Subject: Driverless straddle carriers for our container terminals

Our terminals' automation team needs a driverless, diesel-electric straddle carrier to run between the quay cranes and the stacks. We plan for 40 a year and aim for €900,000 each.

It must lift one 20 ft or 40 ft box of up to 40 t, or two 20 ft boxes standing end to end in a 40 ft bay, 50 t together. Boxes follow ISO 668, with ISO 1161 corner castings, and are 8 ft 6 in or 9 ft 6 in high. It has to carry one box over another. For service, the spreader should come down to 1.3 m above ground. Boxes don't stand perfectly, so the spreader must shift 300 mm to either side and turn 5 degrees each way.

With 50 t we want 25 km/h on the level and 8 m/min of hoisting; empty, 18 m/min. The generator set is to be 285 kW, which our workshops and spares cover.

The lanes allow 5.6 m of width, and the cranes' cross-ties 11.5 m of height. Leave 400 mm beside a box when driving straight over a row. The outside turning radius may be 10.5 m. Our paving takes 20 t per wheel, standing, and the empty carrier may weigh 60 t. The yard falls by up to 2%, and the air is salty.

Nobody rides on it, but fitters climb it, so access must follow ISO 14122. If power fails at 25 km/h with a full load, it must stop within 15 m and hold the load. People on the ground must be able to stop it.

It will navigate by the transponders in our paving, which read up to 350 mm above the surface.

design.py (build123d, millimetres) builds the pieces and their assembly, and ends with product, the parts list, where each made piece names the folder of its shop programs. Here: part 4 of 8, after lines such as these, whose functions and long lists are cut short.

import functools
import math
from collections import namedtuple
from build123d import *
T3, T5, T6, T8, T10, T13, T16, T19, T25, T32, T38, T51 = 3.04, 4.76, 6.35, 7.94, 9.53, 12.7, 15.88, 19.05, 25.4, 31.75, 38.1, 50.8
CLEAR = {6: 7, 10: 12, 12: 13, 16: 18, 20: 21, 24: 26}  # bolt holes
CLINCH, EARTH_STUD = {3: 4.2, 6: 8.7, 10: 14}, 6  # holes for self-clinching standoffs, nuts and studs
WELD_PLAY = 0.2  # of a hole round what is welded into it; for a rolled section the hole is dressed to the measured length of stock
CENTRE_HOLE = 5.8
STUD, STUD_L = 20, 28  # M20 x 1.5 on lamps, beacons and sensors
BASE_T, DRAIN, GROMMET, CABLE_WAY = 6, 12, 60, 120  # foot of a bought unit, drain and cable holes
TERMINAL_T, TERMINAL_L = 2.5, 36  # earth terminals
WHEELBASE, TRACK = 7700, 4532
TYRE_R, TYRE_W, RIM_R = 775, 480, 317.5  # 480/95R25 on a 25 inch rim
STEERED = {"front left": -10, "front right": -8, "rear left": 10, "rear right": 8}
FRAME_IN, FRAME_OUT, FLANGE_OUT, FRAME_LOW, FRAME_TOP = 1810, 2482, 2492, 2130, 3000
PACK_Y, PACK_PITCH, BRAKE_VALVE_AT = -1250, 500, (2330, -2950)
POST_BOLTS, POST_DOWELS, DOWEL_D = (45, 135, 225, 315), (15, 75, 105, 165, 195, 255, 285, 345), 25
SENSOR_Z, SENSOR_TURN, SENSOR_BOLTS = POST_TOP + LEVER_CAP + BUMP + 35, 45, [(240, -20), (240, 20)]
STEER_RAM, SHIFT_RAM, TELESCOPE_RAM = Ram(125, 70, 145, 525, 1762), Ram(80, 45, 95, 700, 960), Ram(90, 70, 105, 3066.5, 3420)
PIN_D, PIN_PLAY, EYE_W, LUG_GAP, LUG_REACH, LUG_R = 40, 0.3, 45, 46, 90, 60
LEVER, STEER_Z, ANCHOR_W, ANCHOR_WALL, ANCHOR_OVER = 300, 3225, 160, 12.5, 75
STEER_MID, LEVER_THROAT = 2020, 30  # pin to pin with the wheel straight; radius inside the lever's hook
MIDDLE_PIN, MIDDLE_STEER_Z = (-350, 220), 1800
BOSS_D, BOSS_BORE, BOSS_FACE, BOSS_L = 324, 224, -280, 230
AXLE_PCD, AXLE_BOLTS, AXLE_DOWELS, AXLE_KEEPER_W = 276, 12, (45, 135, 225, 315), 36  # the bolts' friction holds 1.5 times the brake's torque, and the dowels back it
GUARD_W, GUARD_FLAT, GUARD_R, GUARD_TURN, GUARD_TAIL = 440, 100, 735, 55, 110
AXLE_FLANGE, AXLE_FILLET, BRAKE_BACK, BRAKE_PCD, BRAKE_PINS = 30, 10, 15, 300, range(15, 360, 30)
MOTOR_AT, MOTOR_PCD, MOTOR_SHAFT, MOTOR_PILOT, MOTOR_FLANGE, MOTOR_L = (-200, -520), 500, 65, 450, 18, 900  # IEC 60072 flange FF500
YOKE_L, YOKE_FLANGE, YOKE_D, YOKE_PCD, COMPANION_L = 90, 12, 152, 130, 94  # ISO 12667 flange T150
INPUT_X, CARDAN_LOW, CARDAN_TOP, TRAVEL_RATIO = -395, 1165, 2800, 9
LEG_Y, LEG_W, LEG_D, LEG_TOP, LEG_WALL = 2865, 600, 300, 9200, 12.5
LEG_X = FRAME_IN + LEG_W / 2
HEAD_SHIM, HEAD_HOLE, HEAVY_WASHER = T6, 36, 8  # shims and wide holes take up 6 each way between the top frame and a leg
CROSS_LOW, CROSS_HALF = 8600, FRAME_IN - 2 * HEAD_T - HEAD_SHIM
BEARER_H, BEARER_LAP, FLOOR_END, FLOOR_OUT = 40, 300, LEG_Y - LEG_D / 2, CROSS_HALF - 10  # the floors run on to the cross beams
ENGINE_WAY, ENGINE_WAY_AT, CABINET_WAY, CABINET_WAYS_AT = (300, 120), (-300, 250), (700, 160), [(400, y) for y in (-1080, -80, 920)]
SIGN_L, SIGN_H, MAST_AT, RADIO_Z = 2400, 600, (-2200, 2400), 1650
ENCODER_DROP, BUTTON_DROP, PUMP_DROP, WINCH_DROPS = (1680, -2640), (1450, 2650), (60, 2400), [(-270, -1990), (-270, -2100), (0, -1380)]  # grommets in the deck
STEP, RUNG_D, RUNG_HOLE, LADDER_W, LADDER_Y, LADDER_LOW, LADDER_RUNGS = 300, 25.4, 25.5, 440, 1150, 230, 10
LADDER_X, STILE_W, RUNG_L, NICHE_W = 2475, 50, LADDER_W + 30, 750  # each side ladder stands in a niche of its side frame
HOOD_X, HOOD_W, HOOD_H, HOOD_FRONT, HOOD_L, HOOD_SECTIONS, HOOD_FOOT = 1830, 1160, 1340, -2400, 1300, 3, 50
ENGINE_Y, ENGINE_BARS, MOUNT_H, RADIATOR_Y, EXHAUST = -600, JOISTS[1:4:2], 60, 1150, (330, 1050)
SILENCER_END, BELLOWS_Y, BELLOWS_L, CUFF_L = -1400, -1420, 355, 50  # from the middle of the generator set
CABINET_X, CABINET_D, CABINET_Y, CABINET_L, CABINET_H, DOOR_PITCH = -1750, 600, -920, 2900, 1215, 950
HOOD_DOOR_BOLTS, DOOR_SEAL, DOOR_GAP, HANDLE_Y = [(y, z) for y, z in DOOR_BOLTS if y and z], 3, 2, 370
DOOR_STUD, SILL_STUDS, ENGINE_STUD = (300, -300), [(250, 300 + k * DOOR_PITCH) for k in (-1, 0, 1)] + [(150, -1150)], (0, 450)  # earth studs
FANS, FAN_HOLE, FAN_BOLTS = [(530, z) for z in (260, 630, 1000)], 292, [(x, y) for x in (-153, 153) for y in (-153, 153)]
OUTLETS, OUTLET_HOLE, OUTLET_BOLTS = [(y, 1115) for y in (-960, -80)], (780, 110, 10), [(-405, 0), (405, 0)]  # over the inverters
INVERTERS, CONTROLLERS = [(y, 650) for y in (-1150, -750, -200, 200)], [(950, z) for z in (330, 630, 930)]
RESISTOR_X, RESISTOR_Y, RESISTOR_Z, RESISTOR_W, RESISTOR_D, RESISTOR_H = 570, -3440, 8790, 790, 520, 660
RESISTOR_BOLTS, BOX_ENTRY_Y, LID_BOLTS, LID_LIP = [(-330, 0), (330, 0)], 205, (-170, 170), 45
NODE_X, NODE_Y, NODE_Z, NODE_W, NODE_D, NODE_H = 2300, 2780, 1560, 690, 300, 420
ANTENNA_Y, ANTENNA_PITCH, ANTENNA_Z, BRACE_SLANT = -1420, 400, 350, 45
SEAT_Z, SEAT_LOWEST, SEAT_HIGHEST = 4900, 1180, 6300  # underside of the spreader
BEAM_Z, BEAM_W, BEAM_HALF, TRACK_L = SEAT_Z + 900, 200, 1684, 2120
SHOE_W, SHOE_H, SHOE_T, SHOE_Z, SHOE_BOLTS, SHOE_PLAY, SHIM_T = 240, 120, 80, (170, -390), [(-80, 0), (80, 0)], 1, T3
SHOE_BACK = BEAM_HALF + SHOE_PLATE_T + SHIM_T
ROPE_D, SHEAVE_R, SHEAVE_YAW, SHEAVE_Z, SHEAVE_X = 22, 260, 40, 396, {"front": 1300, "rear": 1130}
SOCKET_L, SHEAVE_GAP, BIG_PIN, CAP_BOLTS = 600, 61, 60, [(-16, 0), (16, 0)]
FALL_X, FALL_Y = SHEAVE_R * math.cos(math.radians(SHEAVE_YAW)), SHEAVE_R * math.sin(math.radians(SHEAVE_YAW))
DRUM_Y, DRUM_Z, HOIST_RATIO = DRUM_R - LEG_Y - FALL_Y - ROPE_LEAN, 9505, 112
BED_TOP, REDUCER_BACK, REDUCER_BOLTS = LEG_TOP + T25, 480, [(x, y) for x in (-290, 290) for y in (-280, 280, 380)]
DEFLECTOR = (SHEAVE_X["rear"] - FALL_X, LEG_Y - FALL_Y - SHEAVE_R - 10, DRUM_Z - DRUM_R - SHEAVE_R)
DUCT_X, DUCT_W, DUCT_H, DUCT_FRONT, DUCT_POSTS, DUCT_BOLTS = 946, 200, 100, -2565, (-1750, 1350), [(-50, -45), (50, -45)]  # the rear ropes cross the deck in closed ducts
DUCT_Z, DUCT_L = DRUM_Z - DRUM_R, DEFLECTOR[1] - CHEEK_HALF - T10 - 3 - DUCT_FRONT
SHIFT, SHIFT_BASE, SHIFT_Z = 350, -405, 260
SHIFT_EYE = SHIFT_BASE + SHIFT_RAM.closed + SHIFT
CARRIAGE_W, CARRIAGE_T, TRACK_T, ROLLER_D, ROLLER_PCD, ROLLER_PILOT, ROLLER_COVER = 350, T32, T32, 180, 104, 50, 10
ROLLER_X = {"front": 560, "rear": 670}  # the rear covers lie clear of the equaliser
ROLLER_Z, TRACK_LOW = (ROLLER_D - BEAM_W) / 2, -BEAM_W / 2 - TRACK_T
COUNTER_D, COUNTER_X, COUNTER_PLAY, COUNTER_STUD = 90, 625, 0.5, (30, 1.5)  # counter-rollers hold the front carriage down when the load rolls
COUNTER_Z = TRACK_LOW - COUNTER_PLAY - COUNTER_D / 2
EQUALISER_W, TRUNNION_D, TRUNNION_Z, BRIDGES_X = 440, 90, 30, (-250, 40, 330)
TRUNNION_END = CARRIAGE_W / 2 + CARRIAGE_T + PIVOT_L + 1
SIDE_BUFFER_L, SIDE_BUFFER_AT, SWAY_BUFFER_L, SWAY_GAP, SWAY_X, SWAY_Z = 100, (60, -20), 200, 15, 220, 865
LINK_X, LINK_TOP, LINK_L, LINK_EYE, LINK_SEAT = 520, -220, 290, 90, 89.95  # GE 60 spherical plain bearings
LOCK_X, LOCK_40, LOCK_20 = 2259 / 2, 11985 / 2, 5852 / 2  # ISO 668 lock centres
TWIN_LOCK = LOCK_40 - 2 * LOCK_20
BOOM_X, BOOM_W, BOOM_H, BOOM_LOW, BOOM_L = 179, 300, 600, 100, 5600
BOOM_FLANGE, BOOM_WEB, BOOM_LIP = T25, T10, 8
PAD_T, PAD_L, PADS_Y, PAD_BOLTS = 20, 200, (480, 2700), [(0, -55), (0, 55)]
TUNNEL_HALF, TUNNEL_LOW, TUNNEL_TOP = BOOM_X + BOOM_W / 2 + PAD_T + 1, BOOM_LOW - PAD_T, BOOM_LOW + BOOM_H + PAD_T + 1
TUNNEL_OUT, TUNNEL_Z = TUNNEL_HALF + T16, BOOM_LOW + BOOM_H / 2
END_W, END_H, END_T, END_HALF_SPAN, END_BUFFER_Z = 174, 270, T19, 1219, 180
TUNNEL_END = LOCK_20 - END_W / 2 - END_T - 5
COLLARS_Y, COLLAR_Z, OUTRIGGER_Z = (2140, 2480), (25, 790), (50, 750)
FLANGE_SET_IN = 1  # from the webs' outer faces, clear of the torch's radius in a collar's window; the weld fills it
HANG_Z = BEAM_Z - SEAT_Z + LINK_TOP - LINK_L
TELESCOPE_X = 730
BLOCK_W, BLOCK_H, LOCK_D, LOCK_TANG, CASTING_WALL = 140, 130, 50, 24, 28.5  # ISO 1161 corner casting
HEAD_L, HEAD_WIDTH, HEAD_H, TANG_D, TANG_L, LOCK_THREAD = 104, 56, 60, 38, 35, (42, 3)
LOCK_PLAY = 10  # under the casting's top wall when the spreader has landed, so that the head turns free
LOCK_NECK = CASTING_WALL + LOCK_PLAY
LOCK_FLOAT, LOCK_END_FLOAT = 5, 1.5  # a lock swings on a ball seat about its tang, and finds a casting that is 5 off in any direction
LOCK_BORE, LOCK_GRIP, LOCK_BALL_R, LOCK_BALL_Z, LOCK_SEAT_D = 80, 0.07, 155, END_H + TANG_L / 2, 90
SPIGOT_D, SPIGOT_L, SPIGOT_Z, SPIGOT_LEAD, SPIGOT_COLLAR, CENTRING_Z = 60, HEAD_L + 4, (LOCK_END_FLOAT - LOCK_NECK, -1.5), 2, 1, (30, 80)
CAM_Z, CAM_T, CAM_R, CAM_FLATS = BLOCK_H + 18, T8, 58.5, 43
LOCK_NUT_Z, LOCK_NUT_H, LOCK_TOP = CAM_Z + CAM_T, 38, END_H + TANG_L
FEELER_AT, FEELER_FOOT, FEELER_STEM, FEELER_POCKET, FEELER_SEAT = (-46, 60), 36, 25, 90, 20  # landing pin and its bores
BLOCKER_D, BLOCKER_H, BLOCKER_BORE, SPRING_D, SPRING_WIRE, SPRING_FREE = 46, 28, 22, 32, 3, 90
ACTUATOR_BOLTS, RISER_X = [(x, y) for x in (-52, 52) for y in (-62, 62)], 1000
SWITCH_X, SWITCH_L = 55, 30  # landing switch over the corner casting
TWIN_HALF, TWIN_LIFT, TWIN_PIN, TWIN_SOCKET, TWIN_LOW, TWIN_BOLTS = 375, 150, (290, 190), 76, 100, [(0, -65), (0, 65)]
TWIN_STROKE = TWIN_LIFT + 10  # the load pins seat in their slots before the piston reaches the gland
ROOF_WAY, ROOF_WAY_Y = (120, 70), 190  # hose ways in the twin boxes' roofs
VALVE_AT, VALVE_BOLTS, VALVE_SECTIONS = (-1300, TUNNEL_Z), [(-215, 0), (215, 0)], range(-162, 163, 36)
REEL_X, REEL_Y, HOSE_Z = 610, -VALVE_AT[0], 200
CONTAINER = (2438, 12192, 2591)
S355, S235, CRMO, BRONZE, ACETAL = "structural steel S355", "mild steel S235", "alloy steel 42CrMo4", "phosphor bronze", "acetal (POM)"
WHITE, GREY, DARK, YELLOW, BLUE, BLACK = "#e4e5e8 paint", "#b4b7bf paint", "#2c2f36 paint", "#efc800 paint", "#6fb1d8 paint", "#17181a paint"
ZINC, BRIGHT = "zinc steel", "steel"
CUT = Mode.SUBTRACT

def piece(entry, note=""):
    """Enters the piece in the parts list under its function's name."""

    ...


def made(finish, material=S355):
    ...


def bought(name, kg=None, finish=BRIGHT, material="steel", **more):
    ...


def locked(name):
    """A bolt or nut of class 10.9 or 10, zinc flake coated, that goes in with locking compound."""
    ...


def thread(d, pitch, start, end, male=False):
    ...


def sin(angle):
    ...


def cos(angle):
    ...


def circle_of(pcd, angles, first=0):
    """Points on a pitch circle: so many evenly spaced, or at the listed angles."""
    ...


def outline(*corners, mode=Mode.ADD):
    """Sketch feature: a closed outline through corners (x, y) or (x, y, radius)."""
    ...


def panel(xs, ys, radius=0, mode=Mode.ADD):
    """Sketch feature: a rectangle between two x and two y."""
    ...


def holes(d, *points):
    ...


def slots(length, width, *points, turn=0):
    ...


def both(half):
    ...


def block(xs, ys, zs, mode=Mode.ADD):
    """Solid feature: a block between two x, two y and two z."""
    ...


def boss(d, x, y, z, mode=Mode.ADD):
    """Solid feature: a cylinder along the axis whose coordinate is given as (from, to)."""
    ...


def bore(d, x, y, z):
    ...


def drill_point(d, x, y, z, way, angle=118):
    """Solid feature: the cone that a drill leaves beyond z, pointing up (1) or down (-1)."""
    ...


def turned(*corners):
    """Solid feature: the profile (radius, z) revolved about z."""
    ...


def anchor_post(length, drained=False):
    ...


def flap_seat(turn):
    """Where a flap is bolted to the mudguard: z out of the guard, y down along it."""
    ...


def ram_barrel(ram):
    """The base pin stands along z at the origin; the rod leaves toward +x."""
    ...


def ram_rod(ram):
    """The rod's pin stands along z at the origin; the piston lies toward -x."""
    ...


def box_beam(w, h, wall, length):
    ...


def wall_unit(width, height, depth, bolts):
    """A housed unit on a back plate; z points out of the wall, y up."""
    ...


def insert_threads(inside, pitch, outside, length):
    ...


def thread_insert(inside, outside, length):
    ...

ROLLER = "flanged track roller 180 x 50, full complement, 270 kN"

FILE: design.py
@bought(ROLLER, 5, threads=[thread(16, 2, (x, y, 0), (x, y, 19)) for x, y in circle_of(ROLLER_PCD, 4, 45)])
def make_track_roller_stud():
    with BuildPart() as stud:
        turned((0, 18), (ROLLER_PILOT / 2, 18), (ROLLER_PILOT / 2, 0), (70, 0), (70, 19), (55, 19), (55, 21), (50, 21), (50, 63), (57, 63), (57, 70), (0, 70))
        for x, y in circle_of(ROLLER_PCD, 4, 45):
            bore(16, x, y, (0, 19))
    return stud.part


@bought(ROLLER, 6.5)
def make_track_roller():
    with BuildPart() as roller:
        turned((50.1, 21.1), (ROLLER_D / 2 - 2, 21.1), (ROLLER_D / 2, 23.1), (ROLLER_D / 2, 69), (ROLLER_D / 2 - 2, 71), (58, 71), (58, 62.9), (50.1, 62.9))
    return roller.part


@made("#3a3f4a paint")
def make_roller_cover():
    """Its spigot carries the roller, which slides out along the track once the cover is off."""
    r, end = ROLLER_PILOT / 2 - 0.1, -CARRIAGE_T - 17
    with BuildPart() as cover:
        turned((0, end), (r - 1, end), (r, end + 1), (r, 0), (70, 0), (70, ROLLER_COVER - 2), (68, ROLLER_COVER), (0, ROLLER_COVER))
        for x, y in circle_of(ROLLER_PCD, 4, 45):
            bore(CLEAR[16], x, y, (0, ROLLER_COVER))
    return cover.part


FOLLOWER = "stud track roller NUKR 90, 90 x 35, full complement, 110 kN, M30 x 1.5"


@bought(FOLLOWER, 0.9, threads=[thread(*COUNTER_STUD, (0, 0, -31), (0, 0, -63), male=True)])
def make_counter_roller_stud():
    r = COUNTER_STUD[0] / 2
    with BuildPart() as stud:
        turned((0, -63), (r, -63), (r, 0), (26, 0), (26, 5), (22, 5), (22, 32), (26, 32), (26, 37), (0, 37))
    return stud.part


@bought(FOLLOWER, 1.1)
def make_counter_roller():
    r = COUNTER_D / 2
    with BuildPart() as roller:
        turned((22.1, 5.1), (26.5, 5.1), (26.5, 1), (r, 1, 1), (r, 36, 1), (26.5, 36), (26.5, 31.9), (22.1, 31.9))
    return roller.part


@bought("all-metal lock nut M30 x 1.5, class 10", 0.23, ZINC, threads=[thread(*COUNTER_STUD, (0, 0, 0), (0, 0, 27))])
def make_counter_roller_nut():
    return hexagon_nut(COUNTER_STUD[0], 27)


SHIFT_CYLINDER = "hydraulic cylinder 80/45 x 700, spherical eyes for 40 mm pins, 180 bar, cushioned, with load-holding valves and stroke encoder"


@bought(SHIFT_CYLINDER, 16, DARK)
def make_shift_barrel():
    return ram_barrel(SHIFT_RAM)


@bought(SHIFT_CYLINDER, 13, "chrome")
def make_shift_rod():
    return ram_rod(SHIFT_RAM)


@made(GREY)
def make_suspension_link():
    with BuildPart() as link:
        with BuildSketch():
            SlotCenterToCenter(LINK_L, 150)
            holes(LINK_SEAT, *[(x, 0) for x in both(LINK_L / 2)])
        extrude(amount=T32 / 2, both=True)
    return link.part


SPHERICAL = "spherical plain bearing GE 60 with wide inner ring, 60 x 90 x 60"


@bought(SPHERICAL, 0.6)
def make_link_bearing_ball():
    with BuildPart() as ball:
        Sphere(40)
        boss(65, 0, 0, both(30))
        bore(BIG_PIN, 0, 0, both(40))
    return ball.part


@bought(SPHERICAL, 0.5)
def make_link_bearing_ring():
    with BuildPart() as ring:
        boss(LINK_EYE, 0, 0, both(18))
        Sphere(40.15, mode=CUT)
    return ring.part


# ---------------------------------------------------------------- Spreader frame

PAD_FIXINGS = [at + y for at in PADS_Y for _, y in PAD_BOLTS]


@made(YELLOW)
def make_spreader_flange():
    with BuildPart() as flange:
        with BuildSketch():
            panel(both(TUNNEL_OUT - FLANGE_SET_IN), (0, TUNNEL_END))
            holes(CLEAR[10], *[(BOOM_X, y) for y in PAD_FIXINGS])
        extrude(amount=T16)
    return flange.part


def spreader_web(tapped):
    with BuildPart() as web:
        with BuildSketch(Plane.YZ):
            panel((0, TUNNEL_END), (TUNNEL_LOW, TUNNEL_TOP))
            slots(450, 290, (820, TUNNEL_Z + 20), (1800, TUNNEL_Z + 20))
            holes(CLEAR[10], *[(y, TUNNEL_Z) for y in PAD_FIXINGS])
            for y, z in tapped:
                holes(10, (y - VALVE_AT[0], VALVE_AT[1] + z))
        extrude(amount=T16)
    return web.part


@made(YELLOW)
def make_spreader_web():
    return spreader_web(VALVE_BOLTS)


@made(YELLOW)
def make_centre_web():
    return spreader_web([])


@made(YELLOW)
def make_spreader_collar():
    wing = LINK_X - SHEAVE_GAP / 2 - T19
    side = [(wing, COLLAR_Z[0], 15), (wing, COLLAR_Z[1], 30)]
    with BuildPart() as collar:
        with BuildSketch(Plane.XZ):
            outline(*side, *[(-p[0], *p[1:]) for p in side[::-1]])
            panel(both(TUNNEL_OUT + WELD_PLAY / 2), (TUNNEL_LOW - T16 - WELD_PLAY / 2, TUNNEL_TOP + T16 + WELD_PLAY / 2), mode=CUT)
        extrude(amount=T32 / 2, both=True)
    return collar.part


@made(YELLOW)
def make_spreader_outrigger():
    """It stands the full height of both collars, and its nose swings clear under the carriage."""
    start, end, (low, top) = COLLARS_Y[0] - 40, COLLARS_Y[1] + 30, OUTRIGGER_Z
    with BuildPart() as outrigger:
        with BuildSketch(Plane.YZ):
            outline((start, low, 20), (end + 60, low, 60), (TUNNEL_END - 20, HANG_Z - 90, 60), (LEG_Y + 85, HANG_Z - 90, 80), (LEG_Y + 85, HANG_Z + 90, 80), (end, HANG_Z + 125, 70), (end, top, 10), (start, top, 20))
            holes(BIG_PIN + 0.2, (LEG_Y, HANG_Z))
        extrude(amount=T19 / 2, both=True)
    return outrigger.part


@made(YELLOW)
def make_outrigger_spacer():
    with BuildPart() as spacer:
        with BuildSketch(Plane.XZ):
            panel(both(SHEAVE_GAP / 2), (OUTRIGGER_Z[0] + 10, OUTRIGGER_Z[1] - 10))
        extrude(amount=T32 / 2, both=True)
    return spacer.part


@made(YELLOW)
def make_sway_bracket():
    with BuildPart() as bracket:
        with BuildSketch(Plane.XZ):
            outline((-TUNNEL_OUT, TUNNEL_TOP + T16), (TUNNEL_OUT, TUNNEL_TOP + T16), (TUNNEL_OUT, SWAY_Z + 70, 20), (-TUNNEL_OUT, SWAY_Z + 70, 20))
            holes(STUD, *[(x, SWAY_Z) for x in both(SWAY_X)])
        extrude(amount=T25)
    return bracket.part


@made(YELLOW)
def make_sway_gusset():  # one over each web
    with BuildPart() as gusset:
        with BuildSketch(Plane.YZ):
            outline((0, TUNNEL_TOP + T16), (0, SWAY_Z + 50), (-20, SWAY_Z + 50), (-150, TUNNEL_TOP + T16 + 20), (-150, TUNNEL_TOP + T16))
        extrude(amount=T16 / 2, both=True)
    return gusset.part


@made("white plastic", ACETAL)
def make_wear_pad():  # acetal, planed at assembly to suit its beam
    with BuildPart() as pad:
        with BuildSketch():
            RectangleRounded(BOOM_W, PAD_L, 10)
            holes(14, *PAD_BOLTS)
        extrude(amount=PAD_T)
    return pad.part


@made("white plastic", ACETAL)
def make_side_pad():  # acetal, planed at assembly to suit its beam
    with BuildPart() as pad:
        block(both(BOOM_W / 2), both(PAD_L / 2), (0, PAD_T + BOOM_LIP))
        for x, y in PAD_BOLTS:
            bore(14, x, y, (0, PAD_T + BOOM_LIP))
    return pad.part


@bought("steel thread insert M10, M14 x 1.5 outside, 14 long", 0.008, ZINC, threads=insert_threads(10, 1.5, 14, 14))
def make_pad_insert():
    return thread_insert(10, 14, 14)


@made(YELLOW)
def make_pad_bearer():  # spans from web to web behind a loaded wear pad
    with BuildPart() as bearer:
        with BuildSketch():
            Rectangle(2 * (TUNNEL_OUT - BOOM_X), PAD_L + 24)
            holes(32, *PAD_BOLTS)
        extrude(amount=-T51)
    return bearer.part


@made(YELLOW)
def make_telescope_bracket():
    return anchor_post(TELESCOPE_X + ANCHOR_OVER - TUNNEL_OUT)


TELESCOPE_CYLINDER = "hydraulic cylinder 90/70 x 3067, spherical eyes for 40 mm pins, 180 bar, cushioned, with stroke encoder and load-holding valves, the piston side relieved at 40 bar"


@bought(TELESCOPE_CYLINDER, 66, "#55585f paint")
def make_telescope_barrel():
    return ram_barrel(TELESCOPE_RAM)


@bought(TELESCOPE_CYLINDER, 102, "chrome")
def make_telescope_rod():
    return ram_rod(TELESCOPE_RAM)


@bought("valve bank, 10 sections, 180 bar, with CAN input and output module, 24 V", 48, BLACK)
def make_spreader_valve_bank():
    with BuildPart() as bank:
        add(wall_unit(370, 200, 130, VALVE_BOLTS))
        for x in VALVE_SECTIONS:
            boss(32, x, (-170, -100), 70)
    return bank.part


@bought("spring reel with 7 m of twin hose and sensor lead, 180 bar", 27, BLACK)
def make_hose_reel():
    drum = REEL_X - TUNNEL_OUT
    with BuildPart() as reel:
        with BuildSketch():
            RectangleRounded(2 * VALVE_BOLTS[1][0] + 40, 160, 15)
            holes(CLEAR[10], *VALVE_BOLTS)
        extrude(amount=BASE_T)
        turned((0, BASE_T), (70, BASE_T), (70, drum - 90), (140, drum - 90, 15), (140, drum - 20), (195, drum - 20), (195, drum - 15), (180, drum - 15), (180, drum + 15), (195, drum + 15), (195, drum + 20), (0, drum + 20))
    return reel.part


# ---------------------------------------------------------------- Telescopic beams, end beams and twistlocks


@made(YELLOW)
def make_boom_flange():
    with BuildPart() as flange:
        block(both(BOOM_W / 2), (-BOOM_L, 0), both(BOOM_FLANGE / 2))
    return flange.part


@made(YELLOW)
def make_boom_web():  # butt welded from two lengths
    with BuildPart() as web:
        with BuildSketch(Plane.YZ):
            panel((-BOOM_L / 2, 0), both(BOOM_H / 2 - BOOM_FLANGE))
        extrude(amount=BOOM_WEB / 2, both=True)
    return web.part


@made(YELLOW)
def make_boom_diaphragm():  # a pair stands over each loaded pad at 40 ft
    with BuildPart() as plate:
        with BuildSketch(Plane.XZ):
            Rectangle(BOOM_W - 2 * (BOOM_LIP + BOOM_WEB), BOOM_H - 2 * BOOM_FLANGE)
        extrude(amount=T16 / 2, both=True)
    return plate.part


@made(YELLOW)
def make_end_beam_core():
    return box_beam(BOOM_W, BOOM_H, 16, END_W)


@made(YELLOW)
def make_end_beam_face():
    near, far, top = BOOM_X - BOOM_W / 2 - 12, BOOM_X + BOOM_W / 2 + 12, BOOM_LOW + BOOM_H + 12
    under = [(-END_HALF_SPAN, 5), (-1040, 5), (-950, 35)]
    with BuildPart() as face:
        with BuildSketch(Plane.XZ):
            outline(*under, *[(-x, z) for x, z in under[::-1]], (END_HALF_SPAN, END_H, 25), (far + 150, END_H), (far, END_H + 130, 60), (far, top, 25), (near, top, 25), (near, END_H + 130, 40), (-far, END_H), (-END_HALF_SPAN, END_H, 25))
            slots(440, 110, (0, 180))
            holes(GROMMET, (REEL_X, HOSE_Z))  # hose way
        extrude(amount=END_T / 2, both=True)
    return face.part


def end_beam_top(inner):
    """From the twistlock's axis inward."""
    with BuildPart() as top:
        with BuildSketch():
            panel((inner - LOCK_X, BLOCK_W / 2), both(END_W / 2))
            holes(112)
            holes(10, *ACTUATOR_BOLTS)
            holes(GROMMET, (RISER_X - LOCK_X, 0))
        extrude(amount=-T13)
    return top.part


@made(YELLOW)
def make_short_end_top():
    return end_beam_top(BOOM_X + BOOM_W / 2)


@made(YELLOW)
def make_long_end_top():
    return end_beam_top(BOOM_W / 2 - BOOM_X)


@made(YELLOW)
def make_end_beam_sole():
    with BuildPart() as sole:
        with BuildSketch():
            Rectangle(2 * LOCK_X - BLOCK_W, END_W)
        extrude(amount=T13)
    return sole.part


@made(YELLOW)
def make_end_beam_cap():
    with BuildPart() as cap:
        with BuildSketch(Plane.YZ):
            panel(both(END_W / 2), (BLOCK_H - 30, END_H - T13))
            holes(STUD, (0, END_BUFFER_Z))
        extrude(amount=T19)
    return cap.part


def lock_block_blank():
    depth = FEELER_POCKET - (FEELER_FOOT - SPRING_D) / 2 * cos(59) / sin(59)  # the drill's cone centres the landing spring
    with BuildPart() as body:
        with BuildSketch(Plane.XZ):
            panel(both(BLOCK_W / 2), (0, BLOCK_H))
        extrude(amount=END_W / 2, both=True)
        bore(LOCK_D, 0, 0, (0, BLOCK_H))
        bore(STUD - 1.5, SWITCH_X, 0, (0, BLOCK_H))
        bore(STUD, SWITCH_X, 0, (0, SWITCH_L + 6))
        bore(FEELER_STEM, *FEELER_AT, (0, BLOCK_H))
        bore(FEELER_FOOT, *FEELER_AT, (0, depth))
        drill_point(FEELER_FOOT, *FEELER_AT, depth, 1)
    return body.part


@made(YELLOW)
def make_lock_block():
    with BuildPart() as body:
        add(lock_block_blank())
        bore(LOCK_BORE, 0, 0, (0, BLOCK_H))
    return body.part


def ball_profile(radius, start, end, *corners):
    """Solid feature: a ring with a spherical face between two radii; a corner given without z is level with that face's nearer edge."""
    arc = [(r, LOCK_BALL_Z - math.sqrt(radius**2 - r**2)) for r in (start, (start + end) / 2, end)]
    with BuildSketch(Plane.XZ) as profile:
        with BuildLine():
            ThreePointArc(*arc)
            Polyline(arc[2], *[c if len(c) > 1 else (c[0], min(arc, key=lambda p: abs(p[0] - c[0]))[1]) for c in corners], arc[0])
        make_face()
    revolve(profile.sketch, Axis.Z)


@made(ZINC, CRMO)
def make_lock_seat():
    inner, spigot, flange, low = LOCK_D / 2 + 4, (LOCK_BORE + LOCK_GRIP) / 2, LOCK_SEAT_D / 2, CENTRING_Z[1]
    with BuildPart() as seat:
        ball_profile(LOCK_BALL_R + 0.1, inner, flange - 1.5, (flange,), (flange, BLOCK_H), (spigot, BLOCK_H), (spigot, low + 3), (spigot - 1, low), (inner + 1, low), (inner, low + 1))
    return seat.part


@bought("voided rubber bush with steel sleeves, 60 x 80 x 50, 0.3 kN/mm across", 0.35, "black rubber", "steel and rubber")
def make_centring_bush():
    inner, outer, (low, top) = (SPIGOT_D - LOCK_GRIP) / 2, (LOCK_BORE + LOCK_GRIP) / 2, CENTRING_Z
    with BuildPart() as bush:
        turned((inner, low), (inner + 1.5, low), (outer - 1.5, low + 2), (outer, low + 2), (outer, top), (outer - 1.5, top), (inner + 1.5, top - 2), (inner, top - 2))
    return bush.part


def spigot_blank():
    """Its collar meets the block's bore at the end of the float."""
    inner, shank, collar, foot = LOCK_D / 2, SPIGOT_D / 2, LOCK_BORE / 2 - LOCK_FLOAT, SPIGOT_L / 2 + 1
    (low, high), (shoulder, top) = SPIGOT_Z, (CENTRING_Z[0], CENTRING_Z[1] - 2)
    with BuildPart() as blank:
        turned((inner + 2, low), (foot, low), (foot, high), (collar, high), (collar, shoulder), (shank, shoulder), (shank, top - 3), (shank - 1, top), (inner + 1, top), (inner, top - 1), (inner, low + 2))
    return blank.part


@made(ZINC, CRMO)
def make_guide_spigot():  # follows the head into the ISO 1161 top aperture and takes the side loads
    low = SPIGOT_Z[0]
    with BuildPart() as spigot:
        with BuildSketch(Plane.XY.offset(low + SPIGOT_LEAD * cos(30) / sin(30))) as foot:
            SlotOverall(SPIGOT_L, SPIGOT_D, rotation=90)
        extrude(foot.sketch, -SPIGOT_LEAD * cos(30) / sin(30), taper=30)
        extrude(foot.sketch, SPIGOT_COLLAR - low)
        boss(SPIGOT_L + 10, 0, 0, (SPIGOT_COLLAR, BLOCK_H))
        add(spigot_blank(), mode=Mode.INTERSECT)
    return spigot.part


@made(ZINC, CRMO)
def make_landing_pin():  # the corner casting lifts it
    foot, stem, seat, top = FEELER_FOOT / 2 - 0.2, FEELER_STEM / 2 - 0.2, BLOCKER_BORE / 2 - 0.05, BLOCK_H + BLOCKER_H
    with BuildPart() as pin:
        turned((0, -LOCK_PLAY), (foot - 3, -LOCK_PLAY), (foot, 3 - LOCK_PLAY), (foot, FEELER_SEAT), (stem, FEELER_SEAT), (stem, BLOCK_H), (seat, BLOCK_H), (seat, top - 2), (8.8, top - 2), (8.8, top + 2),
               (STUD / 2, top + 2), (STUD / 2, top + 20), (STUD / 2 - 1.5, top + 21.5), (0, top + 21.5))
        drill_point(CENTRE_HOLE, 0, 0, top + 21.5, -1, 60)
    return pin.part


@made("stainless steel", "stainless steel 304")
def make_landing_spring():
    with BuildPart() as spring:
        with BuildSketch():
            Circle(SPRING_D / 2)
            holes(SPRING_D - 2 * SPRING_WIRE)
        extrude(amount=FEELER_POCKET - FEELER_SEAT)
    return spring.part


def collar_blank():
    r = BLOCKER_D / 2
    with BuildPart() as blank:
        turned((0, 0), (14, 0), (14.5, 0.5), (14.5, BLOCKER_H - 8), (r, BLOCKER_H - 8), (r, BLOCKER_H - 1), (r - 1, BLOCKER_H), (0, BLOCKER_H))
    return blank.part


@made(ZINC, CRMO)
def make_blocking_collar():  # its rim lies in a notch of the lock's cam until the landing pin lifts it clear
    with BuildPart() as collar:
        add(collar_blank())
        bore(BLOCKER_BORE, 0, 0, (0, BLOCKER_H))
    return collar.part


@made(ZINC)
def make_lock_cam():  # one notch for locked and one for unlocked
    x, y = FEELER_AT
    with BuildPart() as cam:
        with BuildSketch():
            outline((0, 0), (y, -x), (x + y, y - x), (x, y))
            Circle(CAM_R, mode=Mode.INTERSECT)
            Circle(45)
            holes(BLOCKER_D + LOCK_FLOAT + 1, (x, y), (y, -x))
        extrude(amount=CAM_T)
        with BuildSketch():
            Circle(LOCK_D / 2)
            Rectangle(2 * LOCK_D, CAM_FLATS + 0.3, mode=Mode.INTERSECT)
        extrude(amount=CAM_T, mode=CUT)
    return cam.part

def twistlock_blank():
    """Head 104 long for the ISO 1161 top aperture. The M42 x 3 nut is tightened onto the shank's shoulder, and leaves the lock its end float."""
    r, head, crest, end = LOCK_D / 2 - 0.2, -LOCK_NECK, LOCK_THREAD[0] / 2, LOCK_NUT_Z + LOCK_NUT_H + 4
    with BuildPart() as blank:
        turned((0, head - HEAD_H), (14, head - HEAD_H), (HEAD_L / 2, head - 20), (HEAD_L / 2, head), (r, head, 3), (r, LOCK_NUT_Z),
               (crest - 2, LOCK_NUT_Z), (crest - 2, LOCK_NUT_Z + 6), (crest, LOCK_NUT_Z + 6), (crest, end), (TANG_D / 2, end + 2), (TANG_D / 2, LOCK_TOP - 1), (TANG_D / 2 - 1, LOCK_TOP), (0, LOCK_TOP))
    return blank.part


@made("blackened steel", CRMO)
def make_twistlock():
    with BuildPart() as lock:
        add(twistlock_blank())
        for way in (-1, 1):
            block(both(60), (way * HEAD_WIDTH / 2, way * 60), (-100, 0), CUT)
            block(both(30), (way * LOCK_TANG / 2, way * 30), (LOCK_TOP - TANG_L, LOCK_TOP), CUT)
            block(both(30), (way * CAM_FLATS / 2, way * 30), (CAM_Z - 1, LOCK_NUT_Z), CUT)
        drill_point(CENTRE_HOLE, 0, 0, LOCK_TOP, -1, 60)
    return lock.part


@made("bronze", BRONZE)
def make_lock_thrust_ring():
    inner, outer = LOCK_D / 2, LOCK_SEAT_D / 2
    with BuildPart() as ring:
        ball_profile(LOCK_BALL_R, inner + 1.5, outer, (outer, CAM_Z), (inner + 1, CAM_Z), (inner, CAM_Z - 1), (inner,))
    return ring.part


@bought("all-metal lock nut M42 x 3, class 10", 0.7, ZINC, threads=[thread(*LOCK_THREAD, (0, 0, 0), (0, 0, LOCK_NUT_H))])
def make_twistlock_nut():
    with BuildPart() as nut:
        with BuildSketch():
            RegularPolygon(32.5, 6, major_radius=False)
            holes(LOCK_THREAD[0])
        extrude(amount=LOCK_NUT_H)
    return nut.part


ACTUATOR = "hydraulic rotary actuator, 90 degrees, 250 N m at 140 bar, with locked and unlocked position encoder"


@bought(ACTUATOR, 7, YELLOW)
def make_lock_actuator_case():
    with BuildPart() as case:
        with BuildSketch():
            RectangleRounded(132, 152, 14)
            holes(CLEAR[10], *ACTUATOR_BOLTS)
        extrude(amount=8)
        turned((0, 8), (58, 8), (58, 79), (52, 85), (0, 85))
        bore(60.2, 0, 0, (0, 45))
        bore(90.2, 0, 0, (44.9, 70.1))
    return case.part


@bought(ACTUATOR, 2)
def make_lock_actuator_rotor():
    with BuildPart() as rotor:
        turned((0, 2), (30, 2), (30, 45), (45, 45), (45, 70), (0, 70))
        block(both(TANG_D / 2 + 0.6), both(LOCK_TANG / 2 + 0.4), (0, TANG_L + 4), CUT)
    return rotor.part


@bought("flush inductive landing switch, 5 mm range, 24 V, M20 x 1.5 with locking patch", 0.06, "stainless steel", "stainless steel", threads=[thread(STUD, 1.5, (0, 0, 0), (0, 0, SWITCH_L), male=True)])
def make_landing_switch():
    with BuildPart() as switch:
        boss(STUD, 0, 0, (0, SWITCH_L))
        for y in both(7):
            bore(3, 0, y, (0, 3))  # for a pin spanner
    return switch.part


# ---------------------------------------------------------------- Twin-lift boxes

TWIN_W = BLOCK_W + 2 * T10 + 2  # inside the housing


@made(YELLOW)
def make_twin_arm():  # its root is as deep as the frame, and is welded to the web and to the edges of both flanges
    root, roof, tip = TUNNEL_OUT - FLANGE_SET_IN, LOCK_X - TWIN_W / 2 - T13, LOCK_X + TWIN_W / 2
    with BuildPart() as arm:
        with BuildSketch(Plane.XZ):
            outline((root, TUNNEL_LOW - T16), (tip, TWIN_LOW), (tip, TUNNEL_TOP), (roof, TUNNEL_TOP), (root, TUNNEL_TOP + T16))
            panel((0, TUNNEL_OUT), (TUNNEL_LOW, TUNNEL_TOP), mode=CUT)
            slots(400, 260, (TELESCOPE_X - 40, END_H + LUG_REACH + 50))
        extrude(amount=T16 / 2, both=True)
    return arm.part


@made(YELLOW)
def make_twin_guide_plate():
    y, z = TWIN_PIN
    with BuildPart() as plate:
        with BuildSketch(Plane.YZ):
            panel(both(TWIN_HALF + 1), (TWIN_LOW, TUNNEL_TOP))
            slots(440, LOCK_D + 2, *[(s * y, z - LOCK_D / 2 + 220) for s in (-1, 1)], turn=90)
        extrude(amount=T13 / 2, both=True)
    return plate.part


@made(YELLOW)
def make_twin_roof():
    with BuildPart() as roof:
        with BuildSketch():
            RectangleRounded(TWIN_W + 2 * T13, 2 * TWIN_HALF + 60, 8)
            holes(76)
            holes(10, *TWIN_BOLTS)
            slots(*ROOF_WAY, *[(0, y) for y in both(ROOF_WAY_Y)], turn=90)
        extrude(amount=T13)
    return roof.part


@made(YELLOW)
def make_twin_box_side():
    with BuildPart() as side:
        with BuildSketch(Plane.YZ):
            panel(both(TWIN_HALF), (5, END_H), 8)
            holes(LOCK_D + 1, *[(s * TWIN_PIN[0], TWIN_PIN[1]) for s in (-1, 1)])
        extrude(amount=T10 / 2, both=True)
    return side.part


@made(YELLOW)
def make_twin_box_top():
    with BuildPart() as top:
        with BuildSketch():
            Rectangle(BLOCK_W, 2 * TWIN_HALF - 30)
            holes(STUD)
            with Locations(*[(0, y) for y in both(TWIN_LOCK)]):
                holes(112)
                holes(10, *ACTUATOR_BOLTS)
        extrude(amount=-T25)
    return top.part


def twin_pin_blank():
    r, half = (LOCK_D - PIN_PLAY) / 2, TWIN_W / 2 + T13
    with BuildPart() as blank:
        turned((0, -half), (r - 1, -half), (r, 1 - half), (r, half - 1), (r - 1, half), (0, half))
    return blank.part


@made(ZINC, CRMO)
def make_twin_pin():
    """A bolt from below keeps it, so that the twin box can be taken out."""
    with BuildPart() as pin:
        add(twin_pin_blank())
        bore(CLEAR[10], both(LOCK_D), 0, 0)
    return pin.part


@made(YELLOW)
def make_twin_pin_socket():
    with BuildPart() as socket:
        block(both(TWIN_SOCKET / 2), both(TWIN_SOCKET / 2), both(BLOCK_W / 2))
        bore(LOCK_D, 0, 0, both(BLOCK_W))
        bore(10, (0, TWIN_SOCKET), 0, 0)
    return socket.part


TWIN_CYLINDER = f"hydraulic cylinder 50/30 x {TWIN_STROKE}, rear flange, M20 x 1.5 rod end with locking patch, 180 bar, with load-holding valve and position encoder"
TWIN_DROP = TUNNEL_TOP + T13 - TWIN_LIFT - END_H  # from the flange to the raised box


@bought(TWIN_CYLINDER, 3.8, DARK)
def make_twin_barrel():
    with BuildPart() as barrel:
        with BuildSketch():
            RectangleRounded(90, 165, 15)
            holes(CLEAR[10], *TWIN_BOLTS)
        extrude(amount=8)
        boss(65, 0, 0, (-TWIN_STROKE - 90, 0))
        bore(50, 0, 0, (-TWIN_STROKE - 55, -15))
        bore(30.2, 0, 0, (-TWIN_STROKE - 90, -15))
    return barrel.part


@bought(TWIN_CYLINDER, 2, "chrome", threads=[thread(STUD, 1.5, (0, 0, -TWIN_DROP), (0, 0, -TWIN_DROP - 24), male=True)])
def make_twin_rod():
    with BuildPart() as rod:
        turned((0, -15), (24.9, -15), (24.9, -55), (15, -55), (15, -TWIN_DROP), (STUD / 2, -TWIN_DROP), (STUD / 2, -TWIN_DROP - 24), (0, -TWIN_DROP - 24))
    return rod.part


# ---------------------------------------------------------------- The load


@bought("ISO 668 40 ft freight container", 3700, "#9c3430 paint", prop=True)
def make_container():
    """The top of its ISO 1161 corner castings lies on z = 0; the doors face -y."""
    x, y, low = CONTAINER[0] / 2, CONTAINER[1] / 2, -CONTAINER[2]
    wall = [(x - 8 - deep, 278 * k + along) for k in range(-21, 21) for deep, along in ((0, 36), (36, 104), (36, 174), (0, 242))]
    lining = [(x - 12, 89 - y), *[(u - 4, v) for u, v in wall], (x - 12, y - 44)]
    wall = [(x - 8, 60 - y), *wall, (x - 8, y - 40)]
    corners, bars = [(s, e) for s in (-1, 1) for e in (-1, 1)], (190, 580)
    with BuildPart() as box:
        with BuildSketch(Plane.XY.offset(-45)):
            outline(*wall, *[(-u, v) for u, v in wall[::-1]])
        extrude(amount=low + 75)
        with BuildSketch(Plane.XY.offset(-49)):
            outline(*lining, *[(-u, v) for u, v in lining[::-1]])
        extrude(amount=low + 89, mode=CUT)
        for u in both(580):  # the doors' corrugations
            with BuildSketch(Plane.YZ.offset(u)):
                with Locations(*[(60 - y, z - 1320) for z in (0, *both(255), *both(820))]):
                    outline((0, -105), (25, -45), (25, 45), (0, 105))
            extrude(amount=470, both=True, mode=CUT)
        block(both(12), (-y, 80 - y), (low, 0), CUT)  # seam between the doors
        with Locations(*[(s * at, 34 - y, z) for s in (-1, 1) for at in bars for z in (-260, low / 2 - 130, low + 260)]):
            Box(80, 58, 110)  # bearings of the locking bars
        with Locations(*[(u, 26 - y, z) for u in both(sum(bars) / 2) for z in (-1750, -1950)]):
            Box(bars[1] - bars[0], 12, 34)  # handles
        with Locations(*[(u, 46 - y, z) for u in both(x - 130) for z in range(-290, low, -670)]):
            Box(140, 32, 60)  # hinges
        with Locations(*[(u, 0, z) for u in both(x - 32) for z in (-75, low + 65)]):
            Box(56, 2 * y - 200, 100)  # side rails
        with Locations(*[(0, v, z) for v in both(y - 57) for z in (-90, low + 80)]):
            Box(2 * x - 200, 106, 130)  # headers and sills
        with Locations(*[(s * (x - 57), e * (y - 117), low / 2) for s, e in corners]):
            Box(108, 228, -low - 40)  # corner posts
        with Locations(*[(s * (x - 81), e * (y - 89), z) for s, e in corners for z in (-59, low + 59)]):
            Box(162, 178, 118)  # corner castings
        with Locations(*[(s * at, 26 - y, low / 2) for s in (-1, 1) for at in bars]):
            Cylinder(18, -low - 160)  # locking bars
        for s, e in corners:  # the castings' side and end apertures
            for z in (-62, low + 62):
                bore(62, (s * x, s * (x - 20)), e * LOCK_40, z)
                bore(62, s * LOCK_X, (e * y, e * (y - 20)), z)
        with Locations(*[(s * LOCK_X, e * LOCK_40, -CASTING_WALL - 36) for s, e in corners]):
            Cylinder(64, 72, mode=CUT)
        with BuildSketch():
            with GridLocations(2 * LOCK_X, 2 * LOCK_40, 2, 2):
                SlotOverall(124.5, 63.5, rotation=90)
        extrude(amount=-CASTING_WALL, mode=CUT)
    return box.part


# ---------------------------------------------------------------- Fasteners

HEXAGONS = {6: (10, 4), 10: (16, 6.4), 12: (18, 7.5), 16: (24, 10), 20: (30, 12.5), 24: (36, 15), 30: (46, 18.7)}  # across flats, head


def hexagon_bolt(d, length):
    flats, head = HEXAGONS[d]
    with BuildPart() as bolt:
        with BuildSketch():
            RegularPolygon(flats / 2, 6, major_radius=False)
        extrude(amount=head)
        boss(d, 0, 0, (-length, 0))
    return bolt.part


@locked("ISO4017 M24x50")
def make_bolt_m24x50():
    return hexagon_bolt(24, 50)


@locked("ISO4017 M24x55")
def make_bolt_m24x55():
    return hexagon_bolt(24, 55)


@locked("ISO4017 M24x60")
def make_bolt_m24x60():
    return hexagon_bolt(24, 60)


@locked("ISO4017 M24x70")
def make_bolt_m24x70():
    return hexagon_bolt(24, 70)


@locked("ISO4017 M24x80")
def make_bolt_m24x80():
    return hexagon_bolt(24, 80)


@locked("ISO4017 M20x45")
def make_bolt_m20x45():
    return hexagon_bolt(20, 45)


@locked("ISO4017 M16x35")
def make_bolt_m16x35():
    return hexagon_bolt(16, 35)


@locked("ISO4017 M16x50")
def make_bolt_m16x50():
    return hexagon_bolt(16, 50)


@locked("ISO4017 M16x60")
def make_bolt_m16x60():
    return hexagon_bolt(16, 60)


@locked("ISO4017 M16x70")
def make_bolt_m16x70():
    return hexagon_bolt(16, 70)


@locked("ISO4017 M12x25")
def make_bolt_m12x25():
    return hexagon_bolt(12, 25)


@locked("ISO4017 M10x20")
def make_bolt_m10x20():
    return hexagon_bolt(10, 20)


@locked("ISO4017 M10x30")
def make_bolt_m10x30():
    return hexagon_bolt(10, 30)


@locked("ISO4017 M6x12")
def make_bolt_m6x12():
    return hexagon_bolt(6, 12)


@locked("ISO4017 M6x16")
def make_bolt_m6x16():
    return hexagon_bolt(6, 16)


@piece({"bought": "ISO4017 M6x16"}, ", nylon patch")
def make_vent_bolt():  # locking compound would crack the plastic frames of the fans and filters
    return hexagon_bolt(6, 16)


def hexagon_nut(d, height):
    with BuildPart() as nut:
        with BuildSketch():
            RegularPolygon(HEXAGONS[d][0] / 2, 6, major_radius=False)
            holes(d)
        extrude(amount=height)
    return nut.part


@locked("ISO4032 M20x1.5")
def make_nut_m20():
    return hexagon_nut(STUD, 18)


@locked("ISO4032 M6")
def make_nut_m6():
    return hexagon_nut(6, 5.2)


def clinch_nut(d, body, height, shank):
    with BuildPart() as nut:
        turned((d / 2, -shank), (CLINCH[d] / 2, -shank), (CLINCH[d] / 2, 0), (body / 2, 0), (body / 2, height), (d / 2, height))
    return nut.part


@bought("CLINCH M6")
def make_clinch_nut_m6():
    return clinch_nut(6, 11, 4, 0.9)


@bought("steel nut M10, self-clinching in a 14 mm hole", 0.01, ZINC, threads=[thread(10, 1.5, (0, 0, 7.5), (0, 0, -3))])
def make_clinch_nut_m10():
    return clinch_nut(10, 17.4, 7.5, 3)


@bought("square weld nut M16, DIN 928", 0.04, threads=[thread(16, 2, (0, 0, 0), (0, 0, 13))])
def make_weld_nut_m16():
    with BuildPart() as nut:
        block(both(12), both(12), (0, 13))
        bore(16, 0, 0, (0, 13))
    return nut.part


@bought("hardened heavy washer 25 x 60 x 8 to DIN 6340", 0.145, ZINC)
def make_heavy_washer():
    with BuildPart() as washer:
        turned((12.5, 0), (30, 0), (30, HEAVY_WASHER), (12.5, HEAVY_WASHER))
    return washer.part


@locked("ISO7045 M3x6")
def make_screw_m3x6():
    with BuildPart() as screw:
        turned((0, -6), (1.5, -6), (1.5, 0), (2.8, 0), (2.8, 1.1), (1.6, 2.4), (0, 2.4))
    return screw.part


@bought("hardened dowel pin 25 m6 x 70 with extraction thread, steel, ISO 8735", 0.26)
def make_dowel():
    r = (DOWEL_D + 0.02) / 2
    with BuildPart() as dowel:
        turned((0, 0), (r - 1, 0), (r, 4), (r, 67), (r - 1, 70), (0, 70))
    return dowel.part


@bought("STUD M6x16")
def make_earth_stud():
    with BuildPart() as stud:
        boss(EARTH_STUD, 0, 0, (0, 16))
    return stud.part


@bought("tubular crimp ring terminal 16 mm2, 6.5 mm hole", 0.012, "tin", "copper, tinned")
def make_earth_terminal():
    with BuildPart() as terminal:
        with BuildSketch():
            outline((-7.5, -6.5, 6), (15, -6.5), (15, 6.5), (-7.5, 6.5, 6))
            holes(6.5)
        extrude(amount=TERMINAL_T)
        boss(8.5, (14, TERMINAL_L), 0, 4.5)
    return terminal.part


# ---------------------------------------------------------------- Grommets


def grommet(sheet, length, width=None):
    """For a hole or slot in a sheet whose face lies on z = 0."""
    with BuildPart() as ring:
        for more, z, height, mode in ((0, 0, sheet, Mode.ADD), (10, 3, 3, Mode.ADD), (10, -sheet, 3, Mode.ADD), (-8, 3, sheet + 6, CUT)):
            with BuildSketch(Plane.XY.offset(z)):
                SlotOverall(length + more, width + more) if width else Circle((length + more) / 2)
            extrude(amount=-height, mode=mode)
    return ring.part


def rubber(name, kg):
    return bought(name, kg, "black rubber", "rubber EPDM", flexible=True)


@rubber("rubber grommet for a 60 mm hole, 5 mm panel", 0.02)
def make_deck_grommet():
    return grommet(T5, GROMMET)


@rubber("rubber grommet for a 60 mm hole, 13 mm panel", 0.025)
def make_riser_grommet():
    return grommet(T13, GROMMET)


@rubber("rubber grommet for a 60 mm hole, 19 mm panel", 0.03)
def make_hose_grommet():
    return grommet(END_T, GROMMET)


@rubber("rubber grommet for a 120 mm hole, 9.5 mm panel", 0.045)
def make_shelf_grommet():
    return grommet(T10, CABLE_WAY)


@rubber("rubber grommet strip for a 13 mm panel, 320 long", 0.04)
def make_roof_grommet():
    return grommet(T13, *ROOF_WAY)


@rubber("rubber grommet strip for a 5 mm panel, 740 long", 0.07)
def make_engine_grommet():
    return grommet(T5, *ENGINE_WAY)


@rubber("membrane cable entry seal 700 x 160 for a 5 mm panel, IP65", 0.5)
def make_cabinet_grommet():  # each cable pierces the membrane
    with BuildPart() as seal:
        add(grommet(T5, *CABINET_WAY))
        with BuildSketch():
            SlotOverall(*CABINET_WAY)
        extrude(amount=3)
    return seal.part


# ---------------------------------------------------------------- Stations: the places at which one arrangement repeats


class Station(namedtuple("Station", "name place hand side end", defaults=(Location(), 1, "", ""))):
    """A local frame. With hand -1 the arrangement is the mirror image in x."""

    def at(self, place, name="{}"):
        return self._replace(name=name.format(self.name), place=self.place * self.handed(place))

    def handed(self, place):
        (x, y, z), (a, b, c) = place.position, place.orientation
        return place if self.hand > 0 else Location((-x, y, z), (a, -b, -c))

    def point(self, x, y, z):
        return [round(v, 4) for v in (self.place * Pos(self.hand * x, y, z)).position]

    def way(self, x, y, z):
        return [round(v, 7) for v in (Rot(*self.place.orientation) * Pos(self.hand * x, y, z)).position]

    def say(self, words):
        return words.format(name=self.name, side=self.side, end=self.end, hanger="equaliser" if self.end == "rear" else "front carriage")


UP, DOWN, OUT, IN, BACK, FRONT, AXIAL = (0, 0, 1), (0, 0, -1), (1, 0, 0), (-1, 0, 0), (0, 1, 0), (0, -1, 0), "along its own z"
FACING = {UP: Rot(), DOWN: Rot(180, 0, 0), OUT: Rot(0, 90, 0), IN: Rot(0, -90, 0), BACK: Rot(-90, 0, 0), FRONT: Rot(90, 0, 0)}


def put(x, y, z, facing=UP):
    """A place whose z points the given way."""
    return Pos(x, y, z) * FACING[facing]


def aimed(start, target, z_dir):
    """A place at start whose x points at the target."""
    return Plane(start, x_dir=Vector(target) - Vector(start), z_dir=z_dir).location


def pattern(place, points, z=0):
    return [place * Pos(x, y, z) for x, y in points]


def behind(sheet, *places):
    """Where the nuts sit on the far face of a sheet."""
    return [place * put(0, 0, -sheet, DOWN) for place in places]


def fork(place, gap=LUG_GAP):
    """The two plates that carry a pin along z."""
    return [place * Pos(0, 0, z) for z in both((gap + T19) / 2)]


def unmirrored(station):
    """Turned half round in place of its mirror image, so that x still points outward."""
    return station if station.hand > 0 else station._replace(hand=1).at(Rot(0, 0, 180))


ONCE = [Station("")]
SIDES = [Station("left", hand=-1, side="left"), Station("right", side="right")]
LEFT, RIGHT = SIDES[:1], SIDES[1:]
CORNERS = [Station(f"{end} {s.side}", Rot(0, 0, turn), s.hand * hand, s.side, end) for end, turn, hand in (("front", 180, -1), ("rear", 0, 1)) for s in SIDES]
END_POSTS = [c.at(Pos(TRACK / 2, WHEELBASE / 2, 0)) for c in CORNERS]
MID_POSTS = [s.at(Pos(TRACK / 2, 0, 0), "middle {}") for s in SIDES]
POSTS = END_POSTS + MID_POSTS
BUFFERS = [p._replace(hand=1) for p in END_POSTS]
END_STEER = [p.at(Rot(0, 0, STEERED[p.name] * p.hand)) for p in END_POSTS]
STEER = END_STEER + MID_POSTS
IDLERS, DRIVERS = ([s.at(Pos(0, 0, TYRE_R)) for s in posts] for posts in (END_STEER, MID_POSTS))
IDLER_AXLES, DRIVE_AXLES = ([s.at(FACING[OUT]) for s in wheels] for wheels in (IDLERS, DRIVERS))
AXLE_KEEPERS = [a.at(Pos(0, 0, BOSS_FACE + AXLE_FLANGE + BRAKE_BACK) * Rot(0, 0, turn - 180 / AXLE_BOLTS)) for a in IDLER_AXLES for turn in AXLE_DOWELS]
LONG_FLAPS = [s.at(Rot(0, 0, 180) * flap_seat(GUARD_TURN)) for s in IDLERS]
SHORT_FLAPS = [s.at(Rot(0, 0, a) * flap_seat(90)) for s in DRIVERS for a in (0, 180)]
ENCODERS = [p.at(Rot(0, 0, SENSOR_TURN)) for p in POSTS]
LEGS = [c.at(Pos(LEG_X, LEG_Y, 0)) for c in CORNERS]
NODES = [s.at(Pos(NODE_X, NODE_Y, NODE_Z)) for s in SIDES]
BOARDS = [s.at(Plane.YZ.location * Pos(0, NODE_H / 2, T3 - NODE_D / 2) * Rot(0, 0, 180))._replace(hand=1) for s in NODES]
MOTORS = [p.at(Pos(*MOTOR_AT, FRAME_TOP)) for p in MID_POSTS]
LADDERS = [s.at(Pos(LADDER_X, LADDER_Y, LADDER_LOW)) for s in SIDES]
HANGER = [RIGHT[0].at(Pos(TRACK / 2, ANTENNA_Y, ANTENNA_Z))]
MANIFOLDS = [s.at(put(*BRAKE_VALVE_AT, FRAME_LOW, DOWN) * Rot(0, 0, 90)) for s in SIDES]


def steering_pins(post):
    """The base pin and the rod pin of a post's cylinder."""
    if post in MID_POSTS:
        return Vector(MIDDLE_PIN[0], MIDDLE_PIN[1] + STEER_MID, MIDDLE_STEER_Z), Vector(*MIDDLE_PIN, MIDDLE_STEER_Z)
    turn = STEERED[post.name] * post.hand
    return Vector(-LEVER, -STEER_MID, STEER_Z), Vector(-LEVER * cos(turn), -LEVER * sin(turn), STEER_Z)


STEER_BASES = [p.at(aimed(*steering_pins(p), UP)) for p in POSTS]
STEER_EYES = [p.at(aimed(eye, eye * 2 - base, UP)) for p in POSTS for base, eye in [steering_pins(p)]]
UPPER_ANCHOR, LOWER_ANCHOR = Pos(-LEVER, -STEER_MID, STEER_Z), Pos(MIDDLE_PIN[0], MIDDLE_PIN[1] + STEER_MID, MIDDLE_STEER_Z) * Rot(0, 0, 180)

CARDAN_A, CARDAN_B = Vector(INPUT_X, 0, CARDAN_LOW), Vector(*MOTOR_AT, CARDAN_TOP)
CARDAN_WAY = (CARDAN_B - CARDAN_A).normalized()
CARDAN_U = Vector(UP).cross(CARDAN_WAY).normalized()
CARDAN_V = CARDAN_WAY.cross(CARDAN_U)
KEYED = aimed(Vector(), CARDAN_U, UP)
YOKES = [aimed(at, at + CARDAN_U, way) for at, way in ((CARDAN_A, DOWN), (CARDAN_B, UP))]
SHAFT_ENDS = [yoke * put(0, 0, YOKE_L, DOWN) for yoke in YOKES]

ENDS = [Station("front", Rot(0, 0, 180), end="front"), Station("rear", end="rear")]
BEAMS = [Station(end, Pos(0, y, BEAM_Z), end=end) for end, y in zip(("front", "rear"), both(LEG_Y))]
BEAM_ENDS = [b._replace(name=f"{b.end} {s.side}", hand=s.hand, side=s.side) for b in BEAMS for s in SIDES]
SHEAVES = [b.at(Pos(SHEAVE_X[b.end], 0, SHEAVE_Z) * Rot(0, 0, SHEAVE_YAW) * FACING[FRONT]) for b in BEAM_ENDS]
ROPE_ANCHORS = [b.at(Pos(SHEAVE_X[b.end] + FALL_X, FALL_Y, CROSS_LOW - BEAM_Z)) for b in BEAM_ENDS]
ROPE_PINS = [a.at(put(0, 0, -T38 - LUG_REACH, FRONT) * Rot(0, 0, 180)) for a in ROPE_ANCHORS]
ROLLERS = [b.at(put(ROLLER_X[b.end], y, ROLLER_Z, facing), name) for b in BEAM_ENDS for y, facing, name in zip(both(CARRIAGE_W / 2), (BACK, FRONT), ("{} fore", "{} aft"))]
COUNTER_ROLLERS = [b.at(put(COUNTER_X, y, COUNTER_Z, facing), name) for b in BEAM_ENDS[:2] for y, facing, name in zip(both(CARRIAGE_W / 2), (BACK, FRONT), ("{} fore counter", "{} aft counter"))]
LINK_TOPS = [b.at(put(LINK_X, 0, LINK_TOP, OUT)) for b in BEAM_ENDS]
LINK_FEET = [t.at(Pos(LINK_L, 0, 0)) for t in LINK_TOPS]
TRUNNIONS = [BEAMS[1].at(put(0, y, TRUNNION_Z, facing), name) for y, facing, name in zip(both(TRUNNION_END), (FRONT, BACK), ("{} fore", "{} aft"))]
HANGER_W, SWAY_FACE = {"front": CARRIAGE_W, "rear": EQUALISER_W}, {"front": CARRIAGE_W / 2 + CARRIAGE_T, "rear": EQUALISER_W / 2 + T19}
SIDE_BUFFERS = [c.at(Pos(LINK_X, LEG_Y - HANGER_W[c.end] / 2 + SIDE_BUFFER_AT[0], BEAM_Z + LINK_TOP)) for c in CORNERS]
SHIFT_BASES, SHIFT_EYES = ([b.at(put(x, 0, SHIFT_Z, FRONT)) for b in BEAMS] for x in (SHIFT_BASE, SHIFT_EYE))

SPREADER = [Station("", Pos(0, 0, SEAT_Z))]
SPREADER_ENDS, SPREADER_SIDES, SPREADER_CORNERS = ([s.at(Pos(0, 0, SEAT_Z)) for s in stations] for stations in (ENDS, SIDES, CORNERS))
PAD_SEATS = [(BOOM_X, TUNNEL_LOW, UP), (BOOM_X, TUNNEL_TOP, DOWN), (T16 / 2, TUNNEL_Z, OUT), (TUNNEL_HALF, TUNNEL_Z, IN)]
PADS = [e.at(put(x, y, z, facing)) for e in SPREADER_ENDS for y in PADS_Y for x, z, facing in PAD_SEATS]
SWAY_BRACKETS = [e.at(Pos(0, LEG_Y - SWAY_FACE[e.end] - SWAY_GAP - SWAY_BUFFER_L, 0)) for e in SPREADER_ENDS]
END_BEAMS = [e.at(Pos(0, LOCK_40, 0)) for e in SPREADER_ENDS]
ALONG = Plane.YZ.location
SHOES = [b.at(Pos(SHOE_BACK, 0, z) * ALONG * Rot(0, 0, turn), name) for b in BEAM_ENDS for z, turn, name in zip(SHOE_Z, (0, 180), ("{} upper", "{} lower"))]
TELESCOPE_BASES, TELESCOPE_EYES = ([e.at(Pos(TELESCOPE_X, y, END_H + LUG_REACH) * ALONG) for e in SPREADER_ENDS] for y in (LOCK_20 - TELESCOPE_RAM.closed, LOCK_40))
TWIN_HOUSINGS = [s.at(Pos(LOCK_X, 0, 0)) for s in SPREADER_SIDES]
TWINS = [s.at(Pos(0, 0, TWIN_LIFT)) for s in TWIN_HOUSINGS]
CORNER_LOCKS = [unmirrored(c.at(Pos(LOCK_X, LOCK_40, 0))) for c in SPREADER_CORNERS]
TWIN_LOCKS = [unmirrored(c.at(Pos(LOCK_X, TWIN_LOCK, TWIN_LIFT), "{} twin")) for c in SPREADER_CORNERS]
VALVE_BANK, REEL = Pos(TUNNEL_OUT, *VALVE_AT) * ALONG, Pos(TUNNEL_OUT, REEL_Y, TUNNEL_Z) * ALONG

DECK = CROSS_LOW + T5
HOOD, CABINET = [Station("", Pos(HOOD_X, HOOD_FRONT, DECK))], [Station("", Pos(CABINET_X, CABINET_Y, DECK))]
CABINET_WALL = [Plane((CABINET_D, y, z), x_dir=FRONT, z_dir=IN).location for y, z in INVERTERS + CONTROLLERS]
FANS_AT, OUTLETS_AT = ([Pos(CABINET_D + T5, y, z) * ALONG for y, z in places] for places in (FANS, OUTLETS))
CABINET_DOORS = [CABINET[0].at(Pos(-DOOR_GAP, k * DOOR_PITCH, CABINET_H / 2)) for k in (-1, 0, 1)]
HOOD_DOORS = [HOOD[0].at(Pos(-HOOD_W / 2, HOOD_L * (k + 0.5), HOOD_H / 2)) for k in range(HOOD_SECTIONS)]
GENSET, RADIO_AT = Pos(HOOD_X, ENGINE_Y, DECK), put(MAST_AT[0], MAST_AT[1] - 30, DECK + RADIO_Z, FRONT)
BELLOWS_AT, TAIL_AT = (put(HOOD_X + EXHAUST[0], y, DECK + EXHAUST[1], FRONT) for y in (ENGINE_Y + BELLOWS_Y, HOOD_FRONT - T3))
DECK_STOP_AT = put(BUTTON_DROP[0], FLOOR_END, LEG_TOP - 90, FRONT)
RESISTORS = [s.at(Pos(RESISTOR_X, RESISTOR_Y, RESISTOR_Z)) for s in SIDES]
DOOR_EARTHS, ENGINE_EARTH = [d.at(put(0, *DOOR_STUD, OUT)) for d in CABINET_DOORS], HOOD[0].at(Pos(*ENGINE_STUD, 0) * Rot(0, 0, 90))
SILL_EARTHS = [CABINET[0].at(Pos(x, y, 0) * Rot(0, 0, turn)) for (x, y), turn in zip(SILL_STUDS, (180, 180, 180, 0))]
LID_EARTHS, BOX_EARTHS = ([r.at(put(0, -BOX_ENTRY_Y, z, way)) for r in RESISTORS] for z, way in ((RESISTOR_H + 4, DOWN), (0, UP)))
WINCH = [Station("", Pos(0, DRUM_Y, DRUM_Z))]
DRUMS = [s.at(Pos(0, DRUM_Y, DRUM_Z)) for s in SIDES]
HOIST_MOTOR_AT = put(0, REDUCER_BACK, 0, BACK) * Rot(0, 0, 180)
DEFLECTORS = [s.at(Plane(DEFLECTOR, x_dir=UP, z_dir=OUT).location) for s in SIDES]
HOUSINGS, DUCTS = ([s.at(at) for s in SIDES] for at in (Pos(DEFLECTOR), Pos(DUCT_X, 0, DUCT_Z - DUCT_H / 2)))
